Operators of outdoor electrical substations send people round their yards every day to read meters and look for hot joints. They want a four-wheeled inspection robot with a pan-tilt camera head that does these rounds alone, in rain and on ramps. It follows magnetic strip and 125 kHz tags already laid in the roads. Between rounds it parks at a charging station in a frost-free hut.

A small robot maker will sell it to grid companies. It is a sheet-metal and machining shop with two fitters. Tooling for any one piece may cost 2,500 dollars at most.

One technician must be able to change the battery and reach the electronics without taking the outer body off, and to push a dead robot home. The robot must stop when it touches a person, at either end, before anything rigid does.

| Need | Target or limit |
|---|---|
| Volume | 120 a year |
| Length, width | 900 mm, 650 mm at most |
| Height, cameras at any angle | 1,100 mm at most |
| Mass | 60 kg |
| Ground clearance | 45 mm or more |
| Speed on the level | 1 m/s |
| Ramps, to climb and stand on | 25° |
| Supply | 36 V battery, 200 W mean draw, 5 h |
| Lens height, looking level | 750 mm or more |
| View | endless all round; 25° down to 80° up |
| Half turn of the cameras | 4 s |
| Aim, repeated | within 0.5° |
| Cameras | one zoom, one thermal; each may get a lens 0.5 kg heavier |
| Weather | IP54, −20 to +40 °C |
| Charging station | two contacts, centred 256 and 284 mm above the road, 20 N each, 44 V, 8 A |
| Base of the camera head | four M6 on a 100 mm circle, 70 mm spigot |
| Cost of parts and labour | 12,000 dollars |

# The design

**What the ramp and the tight turn ask**

The first mass estimate is 69 kg, or 70 kg with both heavier lenses. On 25° the drive force is 70 × 9.81 × sin 25° = 290 N. The lower pair then carries about 290 N a wheel and the upper pair 24 N, which at 0.7 of friction pulls only 17 N. On a 130 mm radius, each lower wheel so has to give (290 − 2 × 17)/2 × 0.13 = 17 N·m.

Lenses above 750 mm and a short body pull against stability. I set the wheelbase at 364 mm and the lens axes at 830 mm. The centre of mass comes to about 331 mm (an estimate), so the robot tips at atan(182/331) = 29°. That is 4° more than the ramp, so everything heavy must lie low.

**Steering without steering gear**

A steered 260 × 85 mm wheel at 35° sweeps 260 sin 35° + 85 cos 35° = 219 mm. Two of them in 650 mm leave 212 mm of body between them, and add pivots and links to seal. Fixed wheels driven against each other leave a body 342 mm wide inside, and the robot turns on the spot.

The price is scrubbing. With 0.7 of friction, turning takes up to 0.7 × 687 N × 0.182 m = 88 N·m, or 11.7 N·m a wheel on a 486 mm track.

**Four upright drives**

Each wheel has a 150 W brushless motor with a 36:1 reducer: 0.48 × 36 × 0.87 = 15 N·m rated, 30 N·m peak. The steepest ramp lies above the rating, so it suits short climbs only. At 3,000 rpm the robot does 1.13 m/s. Gear stages, motor, brake and encoder are 186 mm long, so two in line would need 372 mm of the 342 mm. I use right-angle reducers and stand the motors up.

The reducer carries no wheel load. A 20 mm axle runs in two 6004 bearings, 26 mm apart, in a turned 6061 housing. The wheel's middle lies 35 mm outside the outer one. Ramp load and scrub together put about 290 × 61/26 + 203 × 130/26 = 1.7 kN on that bearing, against roughly 5 kN of static rating.

The M12 wheel nut at 50 N·m pulls 50/(0.2 × 0.012) = 21 kN through a 9.4 mm neck, which is 300 MPa before torsion. Plain C45 yields hardly above that, so the axle is quenched and tempered.

Rims are sand-cast A356. A pattern costs far less than a die-casting mould, which would break the tooling limit. A screwed ring lets the tyre slide on from the inner end.

**A tub for the weight, a shell for the rain**

The 13 kg battery holds 36 × 35 = 1,260 Wh, or 6.3 h at 200 W. It lies between the axles in a folded tub of 3 mm 5052 sheet. It leaves downward on a plate with ten screws, because lifting it out upward would mean taking off tray, shell and pedestal.

The cost aim and the tooling limit decide the body: laser-cut, bent and welded aluminium, with no moulds. The mass target rules out steel sheet at nearly three times the density. The shell is 2 mm and the fenders 1.5 mm.

The head does not stand on the thin deck alone. A 4 mm bridge spans battery and electronics tray, and the pedestal is bolted through the deck into it. Two dowels let pedestal and head come off and go back as one.

Four screwed covers open on the electronics below the head: nose, rear deck, tail and pedestal. Each lies on 3 mm foam, which distance rings hold at 2 mm, so the fitter cannot crush the seal.

**Holding the cameras still without power**

A belt reduction alone would need a brake on each axis. A single-start worm has a lead angle of atan(3.93/56.5) = 4° and holds by itself. Pan and tilt each get the same worm, carrier, NEMA 17 stepper and 2:1 belt, which also saves cost. Wheels of 60 and 72 teeth give 120:1 and 144:1.

- **Pan:** 0.2 N·m × 120 × 0.35 gives about 8 N·m at 60°/s. Swinging 7 kg of tubes at 0.17 m up to speed in 0.25 s takes about 0.8 N·m.
- **Tilt:** 10 N·m rated. Two heavier lenses at the windows ask 2 × 0.5 × 9.81 × 0.129 = 1.3 N·m, and 7 kg lying 50 mm off balance 3.4 N·m.

The bronze rims are shrunk on aluminium hubs. At −20 °C aluminium shrinks more than bronze, which costs about 60 × 5 × 10⁻⁶ × 40 = 0.012 mm of a grip that H7/t6 lets fall to 0.036 mm; the loosest rim still holds about 37 N·m, against a peak of 20. Encoders read the output angles, so belt stretch does not count.

The housing is sand-cast. From solid it would start as 164 × 192 × 214 mm, or 18 kg of aluminium. Its bored side caps carry the tilt bearings.

**Two tubes, one shaft**

The cameras sit in two tubes on one hollow cross shaft, so they always look the same way. The tubes are a 6063 extrusion with screw ribs and thick sides drawn in. A die saves the labour of welding up each tube. The zoom camera looks through glass with a wiper. The thermal imager needs germanium, since glass blocks its band. A lamp and a microphone hang below in pods.

**Leads that turn**

Endless pan needs an 18-way slip ring in the hollow spindle. The camera leads pass the tilt axis through the shaft's 12 mm bore and only twist. Past the battery, the front motor driver's supply runs on one side and its signal lead on the other. All the shell's leads end in one plug behind the tail door.

**Stopping and pushing**

Each end has a hollow rubber safety edge that gives 24 mm and spans the full 572 mm. One as wide as the nose, 300 mm, would leave 136 mm at each side, where tyres and fenders would touch first. The tow eyes hang under the beams, 37 mm behind the tip. At 0.2 m/s the robot should stop in about 15 mm: 3 to switch, 8 until the brakes bite, 4 of braking. The nearest rigid part lies 23 mm behind the tip. Front rangers slow the robot to that speed within 1 m of an obstacle, and it always reverses at it. If they miss someone at 1 m/s, it needs 3 + 40 + 100 = 143 mm, so a safety-rated scanner must be added. Spring brakes of 0.75 N·m give 0.75 × 36 = 27 N·m a wheel. With 0.5 N·m they would give 18, which barely exceeds the ramp's 17. Down the ramp the tyres could slow the robot by (0.7 × 687 × cos 25° − 290)/70 = 2.1 m/s², but above 9.81 × (cos 25° × 222/331 − sin 25°) = 1.8 m/s² even a 444 mm wheelbase lets the upper wheels lift. The brakes must bite in steps that stay below this. From 0.2 m/s it then stops in 3 + 8 + 11 = 22 mm, and only if the motors hold it until the brakes bite; the stop circuit must cut their power no sooner, and a safe delay for both its channels has to be worked out. In the wet, at 0.5 of friction, it needs 3 + 8 + 67 = 78 mm, which calls for a descent at 0.09 m/s at most, since an edge that much deeper would make the longer robot exceed 900 mm. One handle at the tail lifts all four by Bowden cables and opens the stop circuit. Freed on the ramp, the robot pulls away with 290 N, so the handle must become a lever that brakes again when let go. It must stand about 700 mm up: pushed above 331 + 222/tan 25° = 807 mm, even the longer robot asked for below would tip over its upper wheels. Its bar and cables, clear of the turning cameras, have to be worked out.

**Order of building**

The tub takes axles, drives, electronics and bridge first, then the wheels. The finished shell comes down over it. The head is built and shimmed on the bench, then set on the pedestal. Covers follow, and the battery goes in last from below.

**Check against the brief**

| Target | Verdict |
|---|---|
| Length, width | met: 774 and 572 mm |
| Height | met: 999 mm with the hoods at their highest |
| Mass 60 kg | missed: about 69 kg, about half of it battery, drives and wheels; a battery for just 5 h would save only 2.7 kg, so will the buyer take 69 kg, and a little more for a longer body? |
| Clearance | met: 53 mm under the floor sensors |
| Speed | met: 1.13 m/s |
| 25° ramp | missed until the wheelbase grows, since only 4° are left before tipping; the brakes' 27 N·m exceed the 290/2 × 0.13 = 19 that the lower pair would need alone, but standing is to be tested; climbing takes 17 N·m against 15 rated, and still about 15 with the longer wheelbase, so a stronger drive, or how long this one may climb, has to be worked out; braking downhill needs brakes that bite in steps, and a test |
| 5 h at 36 V | met in mild weather: 6.3 h at 200 W; at −20 °C 5 h would take 79 % of the charge and cells that cold give only about 60 %, so insulation or a heater must be added |
| Lens height | met: 830 mm |
| View | met: endless; −30° to +90°; looking level, the antenna's 19 mm rod stands before each lens at one pan angle, so it must be shorter or move |
| Half turn in 4 s | met: about 3.3 s with run-up |
| Aim | to be tested; gear play is 0.08/37.5 = 0.12° |
| Heavier lenses | met: tilt needs about 5 of its 10 N·m |
| IP54, temperature | to be tested |
| Station, head base, strip and tags | station and base met: contacts at 256 and 284 mm, 10 A fuse; four M6 on 100 mm, 70 mm spigot; strip and tags not shown: reading both from 53 mm, the tags close under an aluminium floor, is to be tested |
| Stop on touch | met by estimate on the level at 0.2 m/s, with 15 of 23 mm, over the full 572 mm; missed at 1 m/s if the rangers overlook someone, until there is a scanner; missed for toes, which pass under the edges, and in turns, where the beams' bare ends swing sideways into a person; missed down steep ramps too until the stop circuit lets the motors hold, and even then stopping needs 22 of the 23 mm, and 78 in the wet, until the descent is slowed to 0.09 m/s |
| Battery, electronics, pushing | met by belly plate, with jack and stands, four covers and, on the level, brake release; pushing on ramps is missed until the handle is a lever that brakes when let go, and whether one technician can then push 290 N in short stages is to be tested; reach to the radio and the two converters under the bridge to be tested |
| Cost | not costed; bent sheet, the shared worm drive and few castings serve it, but parts and two fitters' hours for 120 a year must be added up, and patterns and the tubes' die quoted against 2,500 dollars each |

The weak spots are my own trades. The edges lie too high to guard toes from the tyres. Under them, close before the tyres, each end needs a hinged contact flap, whose hinge and switch have to be worked out. At 140 mm from the axle, the foot of a 25° ramp lets it hang no lower than 140 × tan 25° − 130 × (1/cos 25° − 1) = 52 mm; whether that catches every toe is to be tested. When the robot turns on the spot, the beams' bare ends swing sideways and touch first. The edges must wrap round them, which makes it 572 + 2 × 34 = 640 mm wide, and the controller must hold these corners to 0.2 m/s. The high head leaves little margin on ramps, so the controller holds 0.5 m/s above 10° and 0.2 m/s above 15°. The wheelbase must also grow to 444 mm, so that it tips only at atan(222/331) = 34°; that makes it 854 mm long and raises scrubbing to 14.3 N·m a wheel. Tub, drives, shell and leads have to be laid out anew for it.

The model that follows doesn't have the flaps, the wrapped edges, the longer wheelbase, the delay in the stop circuit or the lever yet. These five and the other points left open above hold up its release; the mass waits for the buyer.

design.py (build123d, millimetres) builds the pieces and their assembly, and ends with product, the parts list, where each made piece names the folder of its shop programs. Its other words: bodies: what moves as one, the first standing still; joins: how the copies of a body hold; joints: a tree, each at 0 in the pose drawn; flexible: thin and springy; couples: gears, screws, belts and cables; followers: pushed along until they touch; rolls: how it runs on the floor; cables: drawn only; order: each copy with the way it comes from, and how far; show: about six seconds of the product at work; along: threaded on before the wire is fixed; yearly: how many are made in a year; spec: the ratings, loads, sizes and flows of such a product; drives: what moves each axis; tools: tool points with their payload. Part 1 of 6:

FILE: design.py
"""Four-wheel, skid-steered substation inspection robot with a pan-tilt head. It faces -y; +x is its left."""
import functools
import math
from collections import namedtuple

from build123d import *


SIDES = (1, -1)
UP, DOWN, FORE, AFT = (0, 0, 1), (0, 0, -1), (0, -1, 0), (0, 1, 0)
FOOT = (Align.CENTER, Align.CENTER, Align.MIN)
HEAD_ON = (Align.CENTER, Align.CENTER, Align.MAX)
SKIN, PLATE, HEAVY, WELD_GAP = 2, 3, 4, 0.1  # sheet of covers, of the frame and of what carries the head
GASKET, GASKET_GAP, LINER, LINER_GAP = 1, 0.8, 0.5, 0.4  # rubber sheet, thick and thin, and its gap at 20 % squeeze
FOAM, FOAM_GAP, DISTANCE_D = 3, 2, 10  # closed-cell foam at 33 % squeeze; its screws clamp on distance rings
SLIP = 0.04  # comes off a shaft or spigot that slides into an H7 bore
GRIP = 0.01  # interference of a bearing's rings: M7 in the bore, k5 on the shaft
PITCH = {2: 0.4, 2.5: 0.45, 3: 0.5, 4: 0.7, 5: 0.8, 6: 1, 8: 1.25, 10: 1.5, 12: 1.75, 16: 2}
CLEAR = {2: 2.4, 3: 3.4, 4: 4.5, 5: 5.5, 6: 6.6}
CLINCH = {3: (4.2, 6.3, 1.5), 4: (5.4, 7.9, 2), 5: (6.4, 8.7, 2), 6: (8.7, 11, 4)}  # hole, body, height
PANEL_HOLE = 22.3  # IEC 60947-5-1 hole for 22 mm buttons and lamps
LID_LAP, LID_PITCH = 20, 100  # a flat cover laps its opening on foam, and no two of its screws are further apart than this

# Wheels
AXLE_Y, AXLE_Z, TYRE_D, TYRE_W, TYRE_X = 182, 130, 260, 85, 243
TYRE_RIBS, TYRE_RIB_D = (0.25, 0.8), 2.4  # two rings on each sidewall, as parts of its height
RIM_X, RIM_W, RIM_D, MOUTH_D, LIP = 211, 68, 151, 128, 4
BEAD_D, BEAD_GRIP, BARREL_D = 127, 0.4, 110  # the 5 inch seat of a 10 x 3.60-5 tyre
RIM_HUB_D, RIM_HUB_Z, SPOKE_BACK, SPOKE_END, RIM_PARTING = 42, (17, 47), 36, 63, 42
SPOKES, SPOKE_W, SPOKE_DRAFT = 4, 6, 2
SPOKE_LINE = ((17, 68), (40, 21), (63, 0))  # radius and angle of root, middle and end
WHEEL_TURN = {-1: -125, 1: -100}
RIM_BOLTS, RIM_SCREWS = 119, 12  # the tyres run at 2 bar, 3.5 at most: 2 kN a screw there and 3.4 on a 6 bar line, under the proof load of 3.95
VALVE_Z, VALVE_TURN, VALVE_SLOT = 14, 55, 8
WHEEL_BEARING, WHEEL_SEAL = (20, 42, 12), (25, 35, 7)  # 6004-2RS and its lip seal
HOUSING_D, HOUSING_L, HOUSING_FLANGE, HOUSING_T, HOUSING_SPIGOT = 54, 49, 102, 8, 50
HOUSING_BOLTS = [(x, y) for x in (-18, 18) for y in (-39, 39)]
GEAR_BOLTS = [(x, y) for x in (-25, 25) for y in (-25, 25)]  # 60 mm square flange
GEAR_HEAD, DRIVE_D, SPACER_L = 62, 16, 14
AXLE_IN, AXLE_END, AXLE_THREAD, AXLE_WASHER, BEARING_X = 132, 277, 12, (13, 35, 5), 176
HUB_COLLAR = (38, 4)  # backs the cast hub on 730 mm2: the nut's 50 N m press it with 28 MPa

# Tub and what it carries
TUB_X, FLOOR_Z, TUB_TOP, RAMP, TUB_FRONT, TUB_REAR, SHELF_Z = 174, 66, 202, 46, -296, 320, 190
LEDGE_Z, LEDGE_Y, LEDGE_W, LEDGE_X = 215, 128, 28, 157  # the sides' top flanges and their line of nuts
BATTERY, BATTERY_PLAY, BULKHEAD_TOP = (270, 260, 165), 2, 190
PAD, PAD_T, PAD_AT_X = (30, 240), 2, 112  # a strip under each end of the battery
BELLY_LAP, BELLY_BOLTS = (25, 16), (153, 140, 50)  # the plate that carries the battery; its screws' x and y, and x at front and rear
BATTERY_PLUG, PLUG_NOSE, PLUG_Z, PLUG_BOLTS = (56, 24, 44), (44, 14, 12), 168, (20, 180)  # the battery rises onto it
DRAINS = [(-140, -232), (140, 256)]
STRAP_Y, STRAP_W, STRAP_BOLT_Y, MOUNT_Y, MOUNT_H = 108, 40, 98, 118, 30
BRIDGE_X, BRIDGE_W, BRIDGE_BOLT_Y = 141, 156, 55
TRAY_X, TRAY_Y, TRAY_LAND = 128, 142, 16  # a window under each unit is so much smaller than the pitch of its screws
SKIRT_BOLTS, SKIRT_BOLT_Z, SEAL_Z, SEAL_W = (-45, 45, 311), 174, 192, 16  # the screws lie below the seal, and clear of the tyres
LUG_AT, LUG_W = (125, -311), 26  # the shell's front stands on the tub's shelf on two lugs, which are screwed from below
SKIRT_BUSH, SKIRT_HOLE = (9, 15, 1.5), 10.5  # shank, flange and its thickness; it goes in from outside once the shell is down
SERVICE_X, SERVICE_Y, SERVICE_Z, SERVICE_BOLTS, SERVICE_BOLT_Z = 110, 258, (160, 200, 302), (-90, -35, 35, 90), 172  # the bracket behind the door: foot, shelf, top
RELEASE_Z, RELEASE_NOTCH = 166, 34  # the brake release stands over the rear bumper, in a notch of the tail's hem
LANE_X, LANE_Z, LANE_PITCH = 149, 358, 6  # the shell's leads run under its left shoulder, clear of bridge and motors
CABLE_WAY, CABLE_SLOT, GLAND_X = (155, 160), (40, 22), 60
TRAY_Z = LEDGE_Z + SKIN + MOUNT_H + SKIN
BELLY_Z = FLOOR_Z - FOAM_GAP
BATTERY_Z = BELLY_Z + PAD_T
BELLY_OPENING = [size + 2 * BATTERY_PLAY for size in BATTERY[:2]]
BULKHEAD_Y = BELLY_OPENING[1] / 2

# Bumpers
BEAM_Z, BEAM_L, BEAM_W, BEAM_GAP, BEAM_BOLT_X, TOW_X = 143, 572, 20, 25, 100, 125  # as wide as the fenders; the tow eyes hang under the beams
REAR_BEAM_Z, BEAM_POCKET = 128, (14, 15)  # the rear bumper is the front one over again; pockets of this height and depth lighten each beam from behind
BEAM_POCKETS = [(140, -206), (170, 0), (140, 206)]  # their lengths and middles
EDGE_H, EDGE_DEPTH, EDGE_FOOT, EDGE_WALL = 22, 34, 7, 3  # a hollow safety edge: it switches after 3 and gives 24

# Shell
SHELL_X, SKIRT_Z, DECK_Z, SHOULDER = 178, 157, 383, 14
PANEL_Z, SOLE_Z, DECK_HOLE = DECK_Z + FOAM_GAP, DECK_Z + LINER_GAP, 50  # panel and pedestal stand on gaskets; the head's socket stands in the hole, on the bridge
NOSE_LOW, NOSE_HIGH, BROW_Y = (150, -343, 170), (156, -314, 360), -290
CORNER_RUN, DRIP = 1.45, (-105, 55, 9, 10)  # plan slope of the corner facets; the lip's ends, reach and drop
NOSE_SCREW_Z, NOSE_MARGIN, SILL_SCREW = (353, 265, 176), 7, (28, 197)  # the nose cover's screws: five along its top, two more down each side, and two under the window
FRAME_BACK, FRAME_LOW, NOSE_RING_D = FOAM_GAP + SKIN, 168, 6  # the cover lies on foam on the nose's frame, which stands back by so much
NOSE_OPENING, NOSE_OPENING_UP = (264, 144), 20  # the way to computer, switch, radio, front driver and front motors
TAIL_Y, TAIL_KNEE, DECK_REAR = 326, 321, 304
WINDOW, WINDOW_Z, PATCH, PATCH_AT = (70, 90), 255, (82, 58), (100, 208)
CONTACT, CONTACT_Y, DOCK_EYE, DOCK_EYE_Y, DOCK_LENS = (52, 20, 10), (29, 1), (36, 18, 8), -28, (15, 1.5)
BLOCK, BLOCK_BOLTS, CONTACT_BOLT_X, CONTACT_SEAT, DOCK_BOLT_X = (96, 100, 16), (42, 38), 16, 8.5, 12
DOME_AT = (125, 224)
STOP_X, SWITCH_X, BUTTON_Z = 0, -90, 352  # on the tail's slope
DOOR, DOOR_Z = (232, 76), 258  # the way to all fuses and to the shell's plug
DECK_LID, DECK_LID_Y = (160, 96), 230  # the way to both boards, the rear driver and the rear motors
FENDER_X, FENDER_FALL, ARCH_R, FENDER_T = 286, 10, 133, 1.5
FENDER_TOP = [(-312, 303), (-83, 337), (117, 337), (326, 304)]
FENDER_HEM = (243, 213, 238)  # front, between the wheels, rear
FENDER_BOLTS, RAIL_H = (-255, -130, 17, 160, 285), 30

# Sensor panel
PANEL_X, PANEL_TOP, PANEL_BASE_Y = 164, 468, (-274, -113)
PANEL_Y = (-254, -284, -222, -128)  # foot and top of the face, top and foot of the back
RING_X, RING_Z, RING_D, RANGER_D, RING_THREAD = 101, 427, 60, 44, 50
EYE_Z, EYE_D, PILOT_X, PILOT_Z = 446, 16, 13, 416
PANEL_STUDS = [(x, y) for x in range(-150, 151, 75) for y in (-264, -142)]
PANEL_OPENING, PANEL_OPENING_Y = (270, 86), -198  # in the panel's base; the deck under it has only a slot for the leads
ANTENNA_AT, ANTENNA_OUT, ANTENNA_D, ANTENNA_TOP, ANTENNA_CAP = (-257, 448), 22, 19, 865, 22
ANTENNA_FLATS = 10.5  # across its M12 stud, so that it cannot swing

# Pedestal and neck
PAN_Y, PAN_POSE, TILT_POSE = 8, 73, 17
PEDESTAL = {"foot": (132, -100, 154, SOLE_Z), "knee": (107, -78, 118, 414), "top": (89, -77, 89, 642)}  # half width, front, rear, height
PEDESTAL_BOLT, SOLE_T, HEAD_PCD, HEAD_SPIGOT = 42, 5, 100, 70  # head base: four M6 on a 100 circle
PEDESTAL_DOWEL, DOWEL_X, DRIVER_WAY = (6, 14), 70, 12  # pedestal and head lift off two dowels as one, and go back within 0.03 degrees
HATCH, HATCH_Z = (124, 150), 520  # the way to the head's plug, and for a hand with a key to the pedestal's screws
BLANK_AT = (97, 444)  # two screws in the front blank the threads for a further sensor's bracket
NECK_Z, NECK_TOP, NECK_D, NECK_BORE, NECK_BOLT_Z = PEDESTAL["top"][3], 690, (164, 158), 148, (658, 682)
NECK_BOLT_TURNS = (-30, 90, 210)
MOUNT_TOP, MOUNT_FLOOR = 666, 6
NECK_LEDGE, BASE_RIM_Z = 138, 675  # the bore of the ledge that carries and squares the pan base, and its top

# Head housing
TILT_Z, BARREL_R, HEAD_X, BOX_Y, HEAD_Z, HEAD_EDGE, CREASE_R = 816, 96, 88, 70, 698, 7, 9
HEAD_WALL, HEAD_FLOOR, CAP_T, PAD_X, RIB_R = 5, 8, 6, 67, 6
BACK_WINDOW, BACK_WINDOW_UP = (130, 168), -12  # the way to both belts, their eight motor screws, the trip ring and the head board
COVER_X, COVER_TOP, COVER_LOW = 80, 60, -109  # its top is an angle, which rises from the back
COVER_BOLT_TURNS, COVER_BOLT_LOW, COVER_FLAT = (-18, 14, 46), -90, 3.5  # a flat lies between the cover's roll and its bend
CAP_CORD, CAP_GROOVE = 1.5, (2, 1.2)  # the caps bear on the housing, metal to metal, and squeeze a cord in a groove by 20 %
CORD_LAND = 1.8  # from the housing's inside to the middle of the cord
CAP_X = HEAD_X - CAP_T
CAP_BOLTS = [(89 * math.sin(math.radians(a)), 89 * math.cos(math.radians(a))) for a in (-120, -60, 0, 60, 120)] + [(s * 62, -107) for s in SIDES]
CAP_DOWELS = [(s * 89, 0) for s in SIDES]
DOWEL_SLOT = (4.6, 4 + SLIP)  # in side caps, sensor plate and worm carriers a hole takes the first dowel, and a slot that points at it the second

# Pan joint
PAN_BEARING, PAN_SEAL = (35, 62, 14), (75, 95, 10)  # two 6007-2RS and the lip seal under the skirt
WELL_Z, BASE_FLOOR, SPINDLE_FLANGE, SPINDLE_PCD, SPINDLE_SPIGOT, SPINDLE_TOP = 668, 8, 64, 52, 30, 750
HUB_Z, HUB_FLANGE, HUB_T, HUB_SPIGOT, HUB_PCD, RETAINER_PCD = 678, 128, 5, 100, 112, 72
PAN_BEARING_Z = HUB_Z + 3
HUB_TOP = PAN_BEARING_Z + 2 * PAN_BEARING[2]
RETAINER_D, RETAINER_NIP = RETAINER_PCD + 7.6, 0.3  # the hub is recessed under the retainer, which so clamps the outer rings whatever their widths
PAN_GEAR_Z, PILLAR_Y, SLIP_Z, SLIP_D, SLIP_PCD = 726, 44, 754, 22, 35  # 22 mm capsule slip ring

# Worm drives, the same for pan and tilt
MODULE, WORM_PD, WORM_L, PAN_TEETH, TILT_TEETH, GEAR_W, BACKLASH = 1.25, 18, 30, 60, 72, 12, 0.08
LEAD = math.pi * MODULE
PAN_CENTRES, TILT_CENTRES = ((WORM_PD + MODULE * teeth) / 2 for teeth in (PAN_TEETH, TILT_TEETH))
WORM_BEARING, CARRIER_Y, CHEEK_Y, CARRIER_HALF, SPINE = (8, 22, 7), 34, 25, 14, 11.5  # two 608-2Z
SHIM = 0.5  # two shims, picked in steps of 0.05, set the pan mesh: one the centre distance, one the wheel's height; dowels fix both worms' carriers
WORM_SHIM = (17, 21.8, 1)  # picked in steps of 0.02 to stand 0.02 proud of the carrier: the motor plate then preloads both bearings
CARRIER_BACK = PAD_X - PAN_CENTRES - SHIM
SPINE_X = (SPINE + CARRIER_BACK) / 2
BACK_BOLTS, BACK_DOWELS = [(y, z) for y in (-19, 19) for z in (-9.5, 9.5)], [(s * 20, 0) for s in SIDES]
END_BOLTS, END_DOWELS, DOWEL_DEPTH = (-6, 6), (-13.5, 13.5), 7
CARRIER_SLOT_DEPTH = CARRIER_BACK - SPINE  # of both dowel slots; behind the one in the side, the pin runs clear
SPINE_BOLTS, CHEEK_BOLTS = [(SPINE_X, s * 8) for s in SIDES], [(-10.5, s * 10.5) for s in SIDES]  # the motor plate's screws, on both sides of the bearing
WORM_SHOULDER = CARRIER_Y - WORM_SHIM[2] - WORM_BEARING[2]
GEAR_BORE, GEAR_GRIP, PAN_SHOULDER, STOP_FLANGE = 60, 0.08, (66, 2), (86, 7)  # each bronze rim is shrunk on a hub, H7/t6, against a shoulder; the loosest holds 37 N m at -25 degrees
HUB_CLOSURE = 0.03  # each hub's bore is turned so much wider at the rim's end, and the shrunk rim closes it to size
BELT_CENTRES, PULLEY_TEETH, PULLEY_Y, WORM_END = 39.5, (20, 40), 39, 55  # GT2 belt of 140
NEMA, NEMA_HOLES, NEMA_PILOT, STEPPER_L = 42, 31, 22, 48  # NEMA 17

# Tilt joint
TILT_BEARING, TILT_SEAL, BOSS_R = (25, 47, 12), (25, 37, 7), 28  # 6005-2RS and its lip seal
TILT_GEAR_X = PAD_X - CARRIER_HALF
SHOULDER_X = TILT_GEAR_X - GEAR_W / 2
TILT_SEAT = TILT_BEARING[0] - 0.02  # g6: the wheel, and each cap with its bearing, slide on by hand
SHAFT_END, SHAFT_BORE, JOURNAL_D, FLANGE_X, FLANGE_D, FLANGE_T = 106, 12, 22, 89, 72, 6
SET_SCREW_Z, SET_SCREW_L = 6, (20, 25)  # M5, on the key and into a cone seat; a driver reaches both between cap and tube
FLANGE_BOLTS = [(x, y) for x in (-27, 27) for y in (-8, 8)]
TILT_RANGE, OVERRUN, STOP_R, STOP_PIN, PAD_W = (-30, 90), 3, 36, (8, 14), 36  # two pins meet a pad so many degrees past the range
LOBE_R, SWITCH_TURN = 23, 66.5
ENCODER_D, ENCODER_W, READ_HEAD, READ_GAP = 48, 8, (20, 10, 12), 0.4  # both axes; each ring lies flush with its read head's far end
PLATE_LIFT = 3  # of the sensor plate from its pad

# Camera tubes; their own z is the line of sight, y is up
TUBE_X, LENS_UP, TUBE_R, TUBE_KNEE, TUBE_FLAT, TUBE_LOW, TUBE_HALF = 164, 14, 63, 35, 39, 71, 120
TUBE_WALL, TUBE_SIDE = 2.5, 5
TUBE_PORTS = [(s * x, y) for s in SIDES for x, y in ((43.5, 36), (36, -65))]
TUBE_LID_T = 6  # stiff enough to squeeze its gasket between the screws
BEZEL_T, BEZEL_OVER, HOOD, HOOD_T, GLASS_D, GLASS_T, GERMANIUM_D = 8, 1.5, 37, 3, 80, 4, 42
SHIELD_R, SHIELD_T, SHIELD_ARC, SHIELD_Z, SHIELD_BOLTS = 65, 1.5, 170, (-134, 116), (-80, 80)
POD_D, POD_Z, POD_BORE, POD_GLASS, POD_FLAT, POD_RAIL = 60, (-6, 102), 50, 54, 1, (24, 234, 4)
POD_BOLTS, POD_LEAD_Z, SLED_BOLT_Z, SLED_Y, SLED_W, SLED_Z, SLED_LEAD_Z, GROMMET_D = (20, 56), 38, 109, -30, 44, 93, -40, 16
CAMERA_BOLTS = [(x, z) for x in (-14, 14) for z in (15, 60)]
WIPER_AT, WIPER_LIFT, BLADE_R = (-46, -24), 13, (20, 78)  # the blade reaches across the whole lens
WIPER_PARK, WIPER_STROKE = -8, 75  # it parks below the lens, and turns back 11 degrees short of the hood
SERVO_NOSE, SERVO_EARS, SERVO_FLANGE = 8, [(0, s * 11) for s in SIDES], 2  # a pilot locates the servo, and two screws clock and lock it
SERVO_GROOVE = (6.5, -5.7, -4.3)  # squeezes an O-ring of 1 by 25 %
WIPER_L, BLADE_L = sum(BLADE_R) / 2, BLADE_R[1] - BLADE_R[0]
ARM_T, ARM_W, ARM_ROOT, ARM_FREE = 0.4, (9, 4), 7, 6  # bent 6 degrees further than it sits, the leaf presses with 1 N and drags under 0.08 N m
CURL_R, CURL, BLADE_PIN, BLADE_PIN_Z = 4 * ARM_T, 280, (3, 8), 8.5  # the arm's eye, and the pin on which the blade rocks
HOLDER_W, HOLDER_Z, HOLDER_CHEEK, BLADE_BACK = ARM_W[1] + 0.4, (2.5, 6), 1.6, (2, 4)  # the back's width and top
FACE_Z = TUBE_HALF + GASKET_GAP + BEZEL_T
POD_Y = -TUBE_LOW - POD_RAIL[2] - POD_D / 2 + POD_FLAT
FLANGE_L = TUBE_X - TUBE_R + TUBE_SIDE + 0.3 - FLANGE_X

# Bought units: size, pitch of their four tapped holes, thread, where their base lies, cooling fins, and sockets in a row
Unit = namedtuple("Unit", "size pitch thread at fins sockets", defaults=(0, 0))
INSIDE = FLOOR_Z + PLATE
UNITS = {
    "Motor driver": Unit((140, 80, 34), (120, 56), 4, [(0, -186, INSIDE), (0, 186, INSIDE)], 12, 6),
    "Contactor": Unit((56, 42, 52), (44, 20), 4, [(-55, 251, INSIDE)], 0, 4),
    "Precharge resistor": Unit((70, 30, 16), (54, 16), 4, [(45, 251, INSIDE)], 0, 2),
    "Fuse holder": Unit((70, 30, 24), (54, 16), 4, [(-58, SERVICE_Y, 280)]),
    "Fuse block": Unit((90, 40, 26), (76, 26), 4, [(-58, SERVICE_Y, 241)]),
    "Shell socket": Unit((90, 40, 14), (76, 26), 4, [(58, SERVICE_Y, 250)]),
    "Guide sensor": Unit((200, 18, 13), (176, 8), 3, [(0, -239, FLOOR_Z)]),
    "Tag reader": Unit((70, 70, 13), (54, 54), 3, [(122, -186, FLOOR_Z)]),
    "Computer": Unit((150, 100, 50), (130, 70), 4, [(-45, -88, TRAY_Z)], 16, 6),
    "Network switch": Unit((70, 96, 26), (50, 70), 3, [(80, -88, TRAY_Z)], 0, 4),
    "Radio": Unit((76, 56, 24), (60, 40), 3, [(-82, 8, TRAY_Z)], 0, 3),
    "Converter 12 V": Unit((66, 56, 30), (54, 40), 3, [(2, 8, TRAY_Z)], 8, 4),
    "Converter 24 V": Unit((66, 56, 30), (54, 40), 3, [(84, 8, TRAY_Z)], 8, 4),
}
UNDER, ON_BRACKET = ("Guide sensor", "Tag reader"), ("Fuse holder", "Fuse block", "Shell socket")
BOSS_IN, BOSS_H = (30, 16), 9  # the terminals of a unit on the bracket stand through it on a boss, smaller than the unit by so much
SHELL_PLUG, SHELL_PLUG_NOSE, SHELL_PLUG_FLANGE = (64, 36, 34), (56, 24, 8), 4
BOARD_T, BOARD_LIFT = 1.6, 6
BOARDS = {"Power board": Unit((116, 80), (106, 70), 3, (-62, 94)), "Motion board": Unit((108, 80), (98, 70), 3, (66, 94))}
HEAD_BOARD = Unit((120, 54), (110, 44), 3, (58, -3))  # it faces the back window, so far behind the tilt axis and just below it, between the motors' screws
EAR_PAD, EAR_PAD_Y, EAR_BOLTS = (12, 40), 62, (-14, 14)  # each cap's pad for a bracket of that board
TERMINALS = {  # the keyed, upright sockets on each board
    "Power board": {"supply": (36, -30), "head": (14, -30), "release": (-9, -30), "rear edge": (-24, -30), "front edge": (-39, -30),
                    "stop": (-36, 30), "coil": (-13, 32), "drivers": (9, 30), "motion": (35, 32)},
    "Motion board": {"supply": (-35, -32), "computer": (-19, -33), "head": (-4, -33), "guide": (13, -33), "tag": (30, -33),
                     "power": (-32, 33), "drivers": (-13, 33), "battery": (-1, 33), "shell": (24, 33)},
    "Head board": {"pan motor": (-17, -22), "supply": (-3, -22), "lamp": (8, -22), "wiper": (17, -22), "pan encoder": (30, -22), "home": (43, -22),
                   "tilt motor": (-11, 22), "tilt encoder": (-25, 22), "front limit": (-36, 22), "rear limit": (-45, 22)},
}


# ---------------------------------------------------------------- places

def spot(point, way=UP):
    """A place whose z points the given way."""
    return Location(Plane(origin=point, z_dir=way))


def ring(diameter, count, start=0):
    return [(diameter / 2 * math.cos(a), diameter / 2 * math.sin(a)) for a in (math.radians(start + 360 * k / count) for k in range(count))]


def polar(radius, angle):
    return ring(2 * radius, 1, angle)[0]


def corners_of(pitch, centre=(0, 0)):
    return [(centre[0] + i * pitch[0] / 2, centre[1] + j * pitch[1] / 2) for i in SIDES for j in SIDES]


def lid_points(opening):
    """The screws round an opening: one at each corner, and as many between as LID_PITCH asks."""
    rows = [[span * (k / count - 0.5) for k in range(count + 1)] for span in (size + LID_LAP for size in opening) for count in [math.ceil(span / LID_PITCH)]]
    return [(x, y) for x in rows[0] for y in rows[1] if x in (rows[0][0], rows[0][-1]) or y in (rows[1][0], rows[1][-1])]


def leaning(low, high, z, x=0):
    """The place at height z on a face that runs from low to high, each (y, z), and looks to the left of that run."""
    run = Vector(0, high[0] - low[0], high[1] - low[1])
    return Location(Plane(origin=Vector(x, *low) + run * ((z - low[1]) / run.Z), x_dir=(1, 0, 0), z_dir=Vector(1, 0, 0).cross(run)))


FLIP = Rot(180, 0, 0)
WHEELS = {"front left": (1, -1), "front right": (-1, -1), "rear left": (1, 1), "rear right": (-1, 1)}
STATIONS = [Location(Plane(origin=(0, end * AXLE_Y, AXLE_Z), x_dir=UP, z_dir=(side, 0, 0))) for side, end in WHEELS.values()]
TURNED = [at * Rot(0, 0, WHEEL_TURN[end]) for at, (_, end) in zip(STATIONS, WHEELS.values())]
NOSE = functools.partial(leaning, NOSE_LOW[1:], NOSE_HIGH[1:])
FASCIA = functools.partial(leaning, (PANEL_Y[0], PANEL_Z + SKIN), (PANEL_Y[1], PANEL_TOP))
PORT = NOSE(WINDOW_Z)
FRAME = PORT * Pos(0, 0, -FRAME_BACK)
HIP = functools.partial(leaning, (DECK_REAR, DECK_Z), (TAIL_Y, TAIL_KNEE))
DOORWAY = leaning((TAIL_Y, TAIL_KNEE), (TAIL_Y, SKIRT_Z), DOOR_Z)
BUMPERS = [Location(Plane(origin=(0, y, z), x_dir=(-end, 0, 0), z_dir=(0, end, 0))) for end, y, z in ((-1, TUB_FRONT, BEAM_Z), (1, TUB_REAR, REAR_BEAM_Z))]  # on the tub's end walls
DECKWAY = Pos(0, DECK_LID_Y, DECK_Z)
HATCHWAY = leaning(PEDESTAL["top"][2:], PEDESTAL["knee"][2:], HATCH_Z)
BLANKS = [leaning(*[PEDESTAL[level][1::2] for level in ("knee", "top")], BLANK_AT[1], s * BLANK_AT[0]) for s in SIDES]
POST = Pos(0, PAN_Y, 0)
HEAD = POST * Rot(0, 0, PAN_POSE)
TILT = HEAD * Pos(0, 0, TILT_Z) * Rot(-TILT_POSE, 0, 0)
ENDS = [Location(Plane(origin=(0, 0, 0), x_dir=(0, side, 0), z_dir=(side, 0, 0))) for side in SIDES]  # z runs out along the tilt axis, y is up
CAPS = [HEAD * Pos(0, 0, TILT_Z) * end for end in ENDS]
SHAFT_ENDS = [TILT * end for end in ENDS]
TUBES = [TILT * Location(Plane(origin=(side * TUBE_X, 0, LENS_UP), x_dir=(1, 0, 0), z_dir=FORE)) for side in SIDES]
THERMAL, VISIBLE = TUBES
CARRIERS = [HEAD * Pos(PAN_CENTRES, 0, PAN_GEAR_Z), HEAD * Location(Plane(origin=(-TILT_GEAR_X, 0, TILT_Z + TILT_CENTRES), x_dir=UP, z_dir=(-1, 0, 0)))]  # both belts lie aft
WORM_AXES = [at * Rot(-90, 0, 0) for at in CARRIERS]
MOTOR_AXES = [at * Pos(0, CARRIER_Y, side * BELT_CENTRES) * Rot(-90, 0, 0) for at, side in zip(CARRIERS, SIDES)]


# ---------------------------------------------------------------- sketches and holes

def polygon(points):
    return Face(Wire.make_polygon([Vector(p) for p in points]))


def disc(diameter):
    return Face(Wire.make_circle(diameter / 2))


def oblong(width, height, radius):
    outline = Face.make_rect(width, height)
    return outline.fillet_2d(radius, outline.vertices())


def half_section(*points, edge=0.5):
    """The sketch of a turned piece from its corners (diameter, z), outside upward first. Square outer corners are chamfered."""
    rim, out = [Vector(d / 2, 0, z) for d, z in points], []
    for a, b, c in zip(rim[-1:] + rim, rim, rim[1:] + rim[:1]):
        come, go = (b - a).normalized(), (c - b).normalized()
        broken = edge and b.X > 0 and come.cross(go).Y < -0.95 and min((b - a).length, (c - b).length) > 1.5
        out += [b - come * edge, b + go * edge] if broken else [b]
    return polygon(out)


def sleeve(bore, outside, length, edge=0.3):
    return half_section((outside, 0), (outside, length), (bore, length), (bore, 0), edge=edge)


Bore = namedtuple("Bore", "kind d depth blind head", defaults=(False, 0))  # kind: plain, tap, ream, seat, sunk or counterbored


def tapped(d, depth, blind=True):
    return Bore("tap", d, depth, blind)


def passage(screw, depth):
    return Bore("plain", CLEAR[screw], depth)


def sunk(screw, depth):
    return Bore("sunk", CLEAR[screw], depth, head=round(2.24 * screw + 0.04, 1))  # for ISO 10642


def bored(d, depth):
    """Fine bored, with a lead-in."""
    return Bore("seat", d, depth, head=d + 1)


def drill_depth(bore):
    """How deep the drill's full diameter goes."""
    return bore.depth + (2.5 * PITCH[bore.d] if bore.blind and bore.kind == "tap" else 0)


def pilot(bore):
    """The drill that comes first."""
    return round(bore.d - {"tap": PITCH.get(bore.d, 1), "ream": 0.2}.get(bore.kind, 0), 2)


def hole(bore):
    """The room of a hole that enters at the origin and runs along -z."""
    mouth = [(bore.head, 0), (bore.d, (bore.d - bore.head) / 2)] if bore.head else [(bore.d, 0)]
    core, deep = pilot(bore), drill_depth(bore)
    end = [(core, -bore.depth), (core, -deep)] * (deep > bore.depth) + [(0, -deep - 0.3 * core)] if bore.blind else [(0, -bore.depth)]
    return Solid.revolve(half_section((0, 0), *mouth, (bore.d, -bore.depth), *end, edge=0), 360, Axis.Z)


def holes(table):
    return [hole(bore).moved(at) for bore, places in table for at in places]


def on(points, z=0, way=UP):
    return [spot((*p, z), way) for p in points]


Keyway = namedtuple("Keyway", "size length z shaft")  # DIN 6885 A, on the +x side of a shaft along z
KEY_SINK, KEY_GRIP = {5: 3, 6: 3.5}, 0.02  # the keyseat is P9


def key_place(way):
    return Location(Plane(origin=(way.shaft / 2 - KEY_SINK[way.size], 0, way.z), x_dir=UP, z_dir=(1, 0, 0)))


def key_outline(way, grip=0.0):
    half, r = (way.length - way.size) / 2, (way.size - grip) / 2
    arcs = [Edge.make_three_point_arc((s * half, -s * r), (s * (half + r), 0), (s * half, s * r)) for s in SIDES]
    return Face(Wire([arcs[0], Edge.make_line((half, r), (-half, r)), arcs[1], Edge.make_line((-half, -r), (half, -r))]))


def keyseat(way):
    return Solid.extrude(key_outline(way, KEY_GRIP), (0, 0, way.size)).moved(key_place(way))


def key_reach(way):
    """From the axis to the floor of the hub's keyway."""
    return way.shaft / 2 + way.size - KEY_SINK[way.size] + 0.3


def hub_keyway(way, z0, z1):
    return Solid.make_box(key_reach(way), way.size + 0.02, z1 - z0, Plane(origin=(0, -way.size / 2 - 0.01, z0)))


DRIVE_KEY, RIM_KEY = Keyway(5, 28, 152, DRIVE_D), Keyway(6, 25, RIM_X + 31, WHEEL_BEARING[0])
PAN_KEY, TILT_KEY = Keyway(5, 14, HUB_TOP + 11, PAN_BEARING[0]), Keyway(5, 18, -SHOULDER_X - 10, TILT_BEARING[0])
FLANGE_KEYS = [Keyway(5, 14, side * (FLANGE_X + 7.5), JOURNAL_D) for side in SIDES]


# ---------------------------------------------------------------- sheet metal

def clipped(corners, normal, limit):
    """The part of a polygon that lies behind a plane."""
    kept = []
    for a, b in zip(corners, corners[1:] + corners[:1]):
        over_a, over_b = normal.dot(a) - limit, normal.dot(b) - limit
        if over_a < 1e-6:
            kept.append(a)
        if min(over_a, over_b) < -1e-6 and max(over_a, over_b) > 1e-6:
            kept.append(a + (b - a) * (over_a / (over_a - over_b)))
    return kept


def facets(planes):
    """The faces of the convex body that lies behind all the planes."""
    faces = {}
    for name, plane in planes.items():
        faces[name] = [plane.from_local_coords(p) for p in ((-2000, -2000), (2000, -2000), (2000, 2000), (-2000, 2000))]
        for other in planes.values():
            faces[name] = clipped(faces[name], other.z_dir, other.z_dir.dot(other.origin))
    return faces


class Facet:
    """One flat of a blank: its outer face as drawn to the sharp corners, and what bends and seams leave of it."""

    def __init__(self, corners, out=None):
        corners = [Vector(p) for p in corners]
        normal = sum((a.cross(b) for a, b in zip(corners, corners[1:] + corners[:1])), Vector()).normalized()
        way = -1 if out and normal.dot(Vector(out)) < 0 else 1
        self.drawn, self.normal, self.cuts = corners[::way], normal * way, []
        self.corners = list(self.drawn)
        across = Vector(0, 1, 0) if abs(normal.X) > 0.7 else Vector(1, 0, 0)
        self.plane = Plane(origin=corners[0], x_dir=across - self.normal * across.dot(self.normal), z_dir=self.normal)

    def edge_with(self, other):
        """The edge that this facet shares with another, or None."""
        for a, b in zip(self.drawn, self.drawn[1:] + self.drawn[:1]):
            along = (b - a).normalized()
            shared = [(p - a).dot(along) for p in other.drawn if (p - a).cross(along).length < 1e-4]
            if len(shared) > 1 and min(max(shared), (b - a).length) - max(min(shared), 0) > 0.5:
                return a, along

    def set_back(self, edge, distance):
        out = edge[1].cross(self.normal)
        self.corners = clipped(self.corners, out, out.dot(edge[0]) - distance)

    def face(self):
        outline = polygon(self.corners)
        return outline.cut(*self.cuts).face() if self.cuts else outline


Fold = namedtuple("Fold", "parent child start along angle setback")


class Blank:
    """A piece of sheet, bent at an inner radius of its thickness. The metal lies behind the facets' outer faces."""

    def __init__(self, thickness, corners, out=None):
        self.t, self.facets, self.folds = thickness, [Facet(corners, out)], []

    def flange(self, corners):
        child = Facet(corners)
        parent = next(f for f in self.facets if f.edge_with(child))
        start, along = parent.edge_with(child)
        if child.edge_with(parent)[1].dot(along) > 0:
            child = Facet(corners[::-1])
        inward = along.cross(child.normal)
        angle = math.degrees(math.atan2(inward.dot(parent.normal), inward.dot(along.cross(parent.normal))))
        setback = self.t * (2 if angle < 0 else 1) * math.tan(math.radians(abs(angle)) / 2)
        parent.set_back((start, along), setback)
        child.set_back((start, -along), setback)
        self.facets.append(child)
        self.folds.append(Fold(parent, child, start, along, angle, setback))

    def stop(self, point, normal, only=None):
        """Keeps the whole thickness behind a plane."""
        normal = Vector(normal).normalized()
        for facet in only or self.facets:
            facet.corners = clipped(facet.corners, normal, normal.dot(Vector(point)) + min(0, self.t * normal.dot(facet.normal)))

    def butt(self, thickness, neighbours, only=None):
        """Cuts the edges back to butt against these facets of another sheet, for a corner weld."""
        for facet in only or self.facets:
            for other in neighbours:
                if edge := facet.edge_with(other):
                    turn = math.acos(facet.normal.dot(other.normal))
                    lap = thickness * math.sin(turn) if turn < math.pi / 2 else (thickness - self.t * math.cos(turn)) / math.sin(turn)
                    facet.set_back(edge, lap + WELD_GAP)

    def close(self, other):
        """Fits this sheet into the open end of another, clear of the other's bends."""
        self.butt(other.t, other.facets)
        for fold in other.folds:
            half, out = math.radians(fold.angle) / 2, (fold.parent.normal + fold.child.normal).normalized()
            if fold.angle < -30:
                near = [f for f in self.facets if f.edge_with(fold.parent) and f.edge_with(fold.child)]
                if near:
                    self.stop(fold.start - out * (other.t * (2 / math.cos(half) - math.cos(half)) + WELD_GAP), out, near)

    def cut(self, outline, *points):
        """Cuts an outline, or a hole of that diameter, at each point."""
        for point in map(Vector, points):
            facet = min(self.facets, key=lambda f: abs(f.normal.dot(point - f.drawn[0])) + polygon(f.drawn).distance_to(point) / 10)
            foot = point - facet.normal * facet.normal.dot(point - facet.drawn[0])
            shape = outline if isinstance(outline, Face) else disc(outline)
            facet.cuts.append(shape.moved(Location(Plane(origin=foot, x_dir=facet.plane.x_dir, z_dir=facet.normal))))

    def span(self, fold):
        """The two ends of a bend, where it leaves the parent's flat."""
        reach = []
        for facet, way in ((fold.parent, -1), (fold.child, 1)):
            inward = fold.along.cross(facet.normal) * way
            reach.append([(p - fold.start).dot(fold.along) for p in facet.corners if abs((p - fold.start).dot(inward) - fold.setback) < 1e-4])
        root = fold.start - fold.along.cross(fold.parent.normal) * fold.setback
        return root + fold.along * max(map(min, reach)), root + fold.along * min(map(max, reach))


def folded(blank, bores=()):
    with BuildPart() as part:
        for facet in blank.facets:
            extrude(facet.face(), amount=blank.t, dir=-facet.normal)
        for fold in blank.folds:
            (a, b), depth = blank.span(fold), fold.parent.normal * blank.t
            axis = Axis(a + depth, -fold.along) if fold.angle > 0 else Axis(a - depth * 2, fold.along)
            add(Solid.revolve(polygon([a, b, b - depth, a - depth]), abs(fold.angle), axis))
        if bores:
            add(holes(bores), mode=Mode.SUBTRACT)
    return part.part


def band(thickness, line, x0, x1, out, swap=False):
    """A strip bent along a line of (y, z) corners, from x0 to x1; with swap the line is (x, z) and the strip runs in y."""
    point = (lambda w, u, z: (u, w, z)) if swap else (lambda w, u, z: (w, u, z))
    flats = [[point(x0, *a), point(x1, *a), point(x1, *b), point(x0, *b)] for a, b in zip(line, line[1:])]
    middle = (len(flats) - 1) // 2
    blank = Blank(thickness, flats[middle], out)
    for flat in flats[:middle][::-1] + flats[middle + 1:]:
        blank.flange(flat)
    return blank


def positions(places):
    return [at.position for at in places]


# ---------------------------------------------------------------- tub and frame

def unit_places(name):
    return [Pos(*at) * (FLIP if name in UNDER else Rot(-90, 0, 0) if name in ON_BRACKET else Pos()) for at in UNITS[name].at]


def unit_bolts(name):
    return [tuple((at * Pos(*p)).position) for at in unit_places(name) for p in corners_of(UNITS[name].pitch)]


def unit_boss(name):
    return [size - less for size, less in zip(UNITS[name].size, BOSS_IN)]


SKIRT_POINTS = [(side, y) for side in SIDES for y in SKIRT_BOLTS]
BRIDGE_POINTS = corners_of((2 * LEDGE_X, 2 * BRIDGE_BOLT_Y), (0, PAN_Y))
STRAP_POINTS, MOUNT_POINTS = (corners_of((2 * LEDGE_X, 2 * y)) for y in (STRAP_BOLT_Y, MOUNT_Y))
PEDESTAL_POINTS, DOWEL_POINTS = corners_of((2 * PEDESTAL_BOLT, 2 * PEDESTAL_BOLT), (0, PAN_Y)), [(s * DOWEL_X, PAN_Y) for s in SIDES]
BRIDGE_HOLES = [(Bore("ream", PEDESTAL_DOWEL[0], HEAVY), on(DOWEL_POINTS, DECK_Z - SKIN))]
SOLE_HOLES = [(Bore("ream", PEDESTAL_DOWEL[0], SOLE_T, head=PEDESTAL_DOWEL[0] + 1), on(DOWEL_POINTS, SOLE_Z, DOWN))]
BELLY_POINTS = [(s * BELLY_BOLTS[0], k * BELLY_BOLTS[1]) for s in SIDES for k in (-1, 0, 1)] + corners_of((2 * BELLY_BOLTS[2], 2 * BELLY_BOLTS[1]))
ON_FLOOR = [name for name, unit in UNITS.items() if unit.at[0][2] <= INSIDE]
ON_TRAY = [name for name in UNITS if name not in (*ON_FLOOR, *ON_BRACKET)]
UNDER_LEADS = {"Guide sensor": (-78, -239), "Tag reader": (100, -186)}
BEAM_POINTS, LUG_POINTS = [(s * BEAM_BOLT_X, 0) for s in SIDES], [(s * LUG_AT[0], LUG_AT[1]) for s in SIDES]


def tub_blank():
    """Floor and both sides, with a flange along the middle of each side. The battery comes and goes through the floor."""
    front, rear = TUB_FRONT + RAMP, TUB_REAR - RAMP
    side = [(front, FLOOR_Z), (rear, FLOOR_Z), (TUB_REAR, FLOOR_Z + RAMP), (TUB_REAR, TUB_TOP), (LEDGE_Y, TUB_TOP), (LEDGE_Y, LEDGE_Z),
            (-LEDGE_Y, LEDGE_Z), (-LEDGE_Y, TUB_TOP), (TUB_FRONT, TUB_TOP), (TUB_FRONT, FLOOR_Z + RAMP)]
    blank = Blank(PLATE, [(-TUB_X, front, FLOOR_Z), (TUB_X, front, FLOOR_Z), (TUB_X, rear, FLOOR_Z), (-TUB_X, rear, FLOOR_Z)], DOWN)
    for s in SIDES:
        blank.flange([(s * TUB_X, y, z) for y, z in side])
        blank.flange([(s * x, y, LEDGE_Z) for x, y in ((TUB_X, -LEDGE_Y), (TUB_X, LEDGE_Y), (TUB_X - LEDGE_W, LEDGE_Y), (TUB_X - LEDGE_W, -LEDGE_Y))])
    for at in STATIONS:
        for size, points in ((HOUSING_SPIGOT + 0.2, [(0, 0)]), (CLINCH[6][0], HOUSING_BOLTS), (CLEAR[5], GEAR_BOLTS)):
            blank.cut(size, *positions(at * Pos(*p, TUB_X) for p in points))
    blank.cut(CLINCH[5][0], *[(s * TUB_X, y, SKIRT_BOLT_Z) for s, y in SKIRT_POINTS], *[(*p, LEDGE_Z) for p in BRIDGE_POINTS + STRAP_POINTS + MOUNT_POINTS])
    for name in ON_FLOOR:
        blank.cut(CLEAR[UNITS[name].thread], *unit_bolts(name))
    blank.cut(10, *[(*p, FLOOR_Z) for p in (*UNDER_LEADS.values(), *DRAINS)])
    blank.cut(oblong(*BELLY_OPENING, 6), (0, 0, FLOOR_Z))
    blank.cut(CLINCH[5][0], *[(*p, FLOOR_Z) for p in BELLY_POINTS])
    return blank


def cut_for_bumper(blank, at):
    blank.cut(CLINCH[6][0], *positions(at * Pos(*p, 0) for p in BEAM_POINTS))
    blank.cut(12.2, (at * Pos(GLAND_X, 0, 0)).position)


def hem_notch():
    """Open downward, round the brake release."""
    return SlotOverall(3 * RELEASE_NOTCH, RELEASE_NOTCH, rotation=90).face()


def tub_front_blank():
    blank = band(PLATE, [(TUB_FRONT + RAMP, FLOOR_Z), (TUB_FRONT, FLOOR_Z + RAMP), (TUB_FRONT, SHELF_Z)], -TUB_X, TUB_X, FORE)
    blank.close(tub_blank())
    shelf = [(TUB_X - 4, TUB_FRONT), (TUB_X - 4, TUB_FRONT - 7), (NOSE_LOW[0], NOSE(SHELF_Z).position.Y + FRAME_BACK + 4)]
    blank.flange([(x, y, SHELF_Z) for x, y in shelf] + [(-x, y, SHELF_Z) for x, y in shelf[::-1]])
    blank.cut(CLEAR[5], *[(*p, SHELF_Z) for p in LUG_POINTS])
    cut_for_bumper(blank, BUMPERS[0])
    return blank


def tub_rear_blank():
    blank = band(PLATE, [(TUB_REAR - RAMP, FLOOR_Z), (TUB_REAR, FLOOR_Z + RAMP), (TUB_REAR, TUB_TOP)], -TUB_X, TUB_X, AFT)
    blank.close(tub_blank())
    blank.cut(PANEL_HOLE, (0, TUB_REAR, RELEASE_Z))
    cut_for_bumper(blank, BUMPERS[1])
    blank.cut(CLEAR[5], *[(x, TUB_REAR, SERVICE_BOLT_Z) for x in SERVICE_BOLTS])
    return blank

def service_blank():
    """Holds the fuses and the shell's socket where they face the door."""
    (foot, shelf, top), wall = SERVICE_Z, TUB_REAR - PLATE
    blank = band(SKIN, [(wall, foot), (wall, shelf), (SERVICE_Y, shelf), (SERVICE_Y, top)], -SERVICE_X, SERVICE_X, UP)
    blank.cut(CLINCH[5][0], *[(x, wall, SERVICE_BOLT_Z) for x in SERVICE_BOLTS])
    blank.cut(hem_notch(), (0, wall, RELEASE_Z - RELEASE_NOTCH))
    for name in ON_BRACKET:
        blank.cut(CLEAR[UNITS[name].thread], *unit_bolts(name))
        blank.cut(oblong(*[size + 2 for size in unit_boss(name)], 3), *UNITS[name].at)
    return blank


def strap_blank():
    """With the battery lowered, a driver reaches the screws under the tray through the notches in its edge."""
    x, top, foot = BATTERY[0] / 2 + 4, BATTERY_Z + BATTERY[2] + FOAM_GAP + SKIN, LEDGE_Z + SKIN
    blank = band(SKIN, [(-TUB_X + 6, foot), (-x, foot), (-x, top), (x, top), (x, foot), (TUB_X - 6, foot)], -STRAP_W / 2, STRAP_W / 2, UP, swap=True)
    blank.cut(CLEAR[5], *[(s * LEDGE_X, y - STRAP_Y, foot) for s in SIDES for y in (STRAP_BOLT_Y, MOUNT_Y)])
    blank.cut(oblong(10, 20, 4), *[(-across, STRAP_W / 2, top) for name in ON_TRAY for across, y, _ in unit_bolts(name) if y < -STRAP_Y])
    return blank


def bridge_blank():
    """Carries the pedestal over the battery and the tray."""
    top, foot = DECK_Z - SKIN, LEDGE_Z + HEAVY
    line = [(-TUB_X + 5, foot), (-BRIDGE_X, foot), (-BRIDGE_X, top), (BRIDGE_X, top), (BRIDGE_X, foot), (TUB_X - 5, foot)]
    blank = band(HEAVY, line, PAN_Y - BRIDGE_W / 2, PAN_Y + BRIDGE_W / 2, UP, swap=True)
    blank.cut(CLEAR[5], *[(*p, foot) for p in BRIDGE_POINTS])
    blank.cut(CLINCH[6][0], *[(*p, top) for p in PEDESTAL_POINTS])
    blank.cut(PANEL_HOLE, (0, PAN_Y, top))
    blank.cut(oblong(96, 100, 15), *[(s * BRIDGE_X, PAN_Y, (top + foot) / 2) for s in SIDES])
    return blank


def make_tub():
    return folded(tub_blank())


def make_tub_front():
    return folded(tub_front_blank())


def make_tub_rear():
    return folded(tub_rear_blank())


def make_service_bracket():
    return folded(service_blank())


def make_battery_strap():
    return folded(strap_blank())


def make_bridge():
    return folded(bridge_blank(), BRIDGE_HOLES)


def make_cross_member():
    width, height = 2 * (TUB_X - PLATE) - WELD_GAP, BULKHEAD_TOP - INSIDE
    with BuildPart() as part:
        with BuildSketch() as plan:
            Rectangle(width, height, align=(Align.CENTER, Align.MIN))
            chamfer(plan.vertices().group_by(Axis.Y)[0], 6)
            with Locations([(s * CABLE_WAY[0], CABLE_WAY[1] - INSIDE) for s in SIDES]):
                SlotOverall(*CABLE_SLOT, rotation=90, mode=Mode.SUBTRACT)
            with Locations((0, height / 2)), GridLocations(90, 1, 3, 1):
                RectangleRounded(74, 78, 15, mode=Mode.SUBTRACT)
            with Locations([(s * PLUG_BOLTS[0], PLUG_BOLTS[1] - INSIDE) for s in SIDES]):
                Circle(CLEAR[4] / 2, mode=Mode.SUBTRACT)
        extrude(amount=SKIN)
    return part.part


def make_tray():
    with BuildPart() as part:
        with BuildSketch() as plan:
            Rectangle(2 * TRAY_X, 2 * TRAY_Y)
            with GridLocations(1, 2 * MOUNT_Y, 1, 2):
                Rectangle(2 * LEDGE_X + 20, 30)
            fillet(plan.vertices(), 4)
            with Locations(MOUNT_POINTS):
                Circle(CLEAR[5] / 2, mode=Mode.SUBTRACT)
            for name in ON_TRAY:
                with Locations([p[:2] for p in unit_bolts(name)]):
                    Circle(CLEAR[UNITS[name].thread] / 2, mode=Mode.SUBTRACT)
                with Locations(UNITS[name].at[0][:2]):
                    RectangleRounded(*[size - TRAY_LAND for size in UNITS[name].pitch], 6, mode=Mode.SUBTRACT)
            for board in BOARDS.values():
                with Locations(corners_of(board.pitch, board.at)):
                    Circle(CLINCH[3][0] / 2, mode=Mode.SUBTRACT)
                with Locations(board.at):
                    RectangleRounded(*[size - TRAY_LAND for size in board.pitch], 6, mode=Mode.SUBTRACT)
        extrude(amount=SKIN)
    return part.part


def belly(gasket=False):
    """The plate that shuts the floor and lifts the battery against its straps, or its gasket."""
    with BuildPart() as part:
        with BuildSketch():
            RectangleRounded(*[size + 2 * lap for size, lap in zip(BELLY_OPENING, BELLY_LAP)], 6)
            if gasket:
                RectangleRounded(*BELLY_OPENING, 6, mode=Mode.SUBTRACT)
            else:
                Circle(5, mode=Mode.SUBTRACT)
            with Locations(BELLY_POINTS):
                Circle((DISTANCE_D if gasket else CLEAR[5]) / 2, mode=Mode.SUBTRACT)
        extrude(amount=FOAM if gasket else PLATE)
    return part.part


def make_belly_plate():
    return belly()


def make_belly_gasket():
    return belly(gasket=True)


def make_battery_pad():
    with BuildPart() as part:
        extrude(oblong(*PAD, 10), amount=PAD_T)
    return part.part


SKIRT_SEAL, TAIL_SEAL = (TUB_REAR - TUB_FRONT, FOAM), (2 * (SHELL_X - SKIN), 2 * FOAM)  # length and thickness


def wedge_section(thickness):
    """Its top edge is thinner than the gap, so that the shell's hem rides down a ramp."""
    return [(0, -SEAL_W / 2), (thickness, -SEAL_W / 2), (thickness, 0), (thickness / 3, SEAL_W / 2), (0, SEAL_W / 2)]


def wedge_seal(length, thickness):
    with BuildPart() as part:
        with BuildSketch(Plane.YZ):
            Polygon(*wedge_section(thickness), align=None)
        extrude(amount=length / 2, both=True)
    return part.part


def make_skirt_gasket():
    return wedge_seal(*SKIRT_SEAL)


def make_tail_seal():
    return wedge_seal(*TAIL_SEAL)


def make_nose_seal():
    """Stuck under the tub's shelf. It stands 1.5 proud of the nose's inside, which comes down on it as a wedge, and its ends meet the skirt gaskets."""
    tip, corner, side = NOSE(SHELF_Z - FOAM).position.Y + FRAME_BACK + SKIN - 1.5, NOSE_LOW[0] + FRAME_BACK / CORNER_RUN, SHELL_X - SKIN
    knee = tip + CORNER_RUN * (side - corner)
    half = [(corner - 8, tip + SEAL_W), (side - SEAL_W, TUB_FRONT - 4), (TUB_X - 4, TUB_FRONT - 4), (TUB_X - 4, TUB_FRONT), (side, TUB_FRONT), (side, knee), (corner, tip)]
    with BuildPart() as part:
        extrude(polygon(half + [(-x, y) for x, y in half[::-1]]), amount=2 * FOAM, dir=UP)
    return part.part


def make_strap_pad():
    with BuildPart() as part:
        Box(BATTERY[0] - 30, 12, FOAM, align=FOOT)
    return part.part


BEAM_HOLES = [(passage(6, BEAM_W), on(BEAM_POINTS, BEAM_W / 2)), (Bore("counterbored", 11, 7), on(BEAM_POINTS, BEAM_W / 2)),
              (Bore("plain", 6, BEAM_W), on([(GLAND_X, 0)], BEAM_W / 2)),
              (tapped(6, BEAM_W, False), [spot((s * TOW_X, -BEAM_W / 2, 0), FORE) for s in SIDES])]


def beam_pockets():
    return [oblong(length, BEAM_POCKET[0], 6).moved(Pos(x, 0, -BEAM_W / 2)) for length, x in BEAM_POCKETS]


def make_bumper_beam():
    with BuildPart() as part:
        Box(BEAM_L, BEAM_W, BEAM_W)
        extrude(beam_pockets(), amount=BEAM_POCKET[1], dir=UP, mode=Mode.SUBTRACT)
        add(holes(BEAM_HOLES), mode=Mode.SUBTRACT)
    return part.part


def make_bumper_spacer():
    with BuildPart() as part:
        revolve(sleeve(CLEAR[6], 18, BEAM_GAP, 0.5), Axis.Z)
    return part.part


# ---------------------------------------------------------------- shell

@functools.cache
def shell_facets():
    low, high = Vector(NOSE_LOW), Vector(NOSE_HIGH)
    planes = {"deck": Plane(origin=(0, 0, DECK_Z), z_dir=UP), "hem": Plane(origin=(0, 0, SKIRT_Z), z_dir=DOWN), "nose": Plane(FRAME),
              "brow": Plane(leaning(NOSE_HIGH[1:], (BROW_Y, DECK_Z), DECK_Z)), "tail": Plane(origin=(0, TAIL_Y, 0), z_dir=AFT),
              "hip": Plane(HIP(DECK_Z))}
    corner = Vector(1, CORNER_RUN, 0).cross(high - low)
    for s in SIDES:
        planes["side", s] = Plane(origin=(s * SHELL_X, 0, 0), z_dir=(s, 0, 0))
        planes["shoulder", s] = Plane(origin=(s * SHELL_X, 0, DECK_Z - SHOULDER), z_dir=(s, 0, 1))
        planes["corner", s] = Plane(origin=(s * low.X, low.Y, low.Z), z_dir=(s * corner.X, corner.Y, corner.Z))
    return facets(planes)


def fender_height(y):
    """Of the fender's top where it meets the shell."""
    (y0, z0), (y1, z1) = next(run for run in zip(FENDER_TOP, FENDER_TOP[1:]) if y <= run[1][0])
    return z0 + (z1 - z0) * (y - y0) / (y1 - y0) + (FENDER_X - SHELL_X) * math.tan(math.radians(FENDER_FALL))


FENDER_POINTS = [(y, round(fender_height(y)) - 18) for y in FENDER_BOLTS]
DOOR_POINTS, DECK_LID_POINTS = lid_points(DOOR), lid_points(DECK_LID)
BLOCK_POINTS = corners_of([2 * v for v in BLOCK_BOLTS])
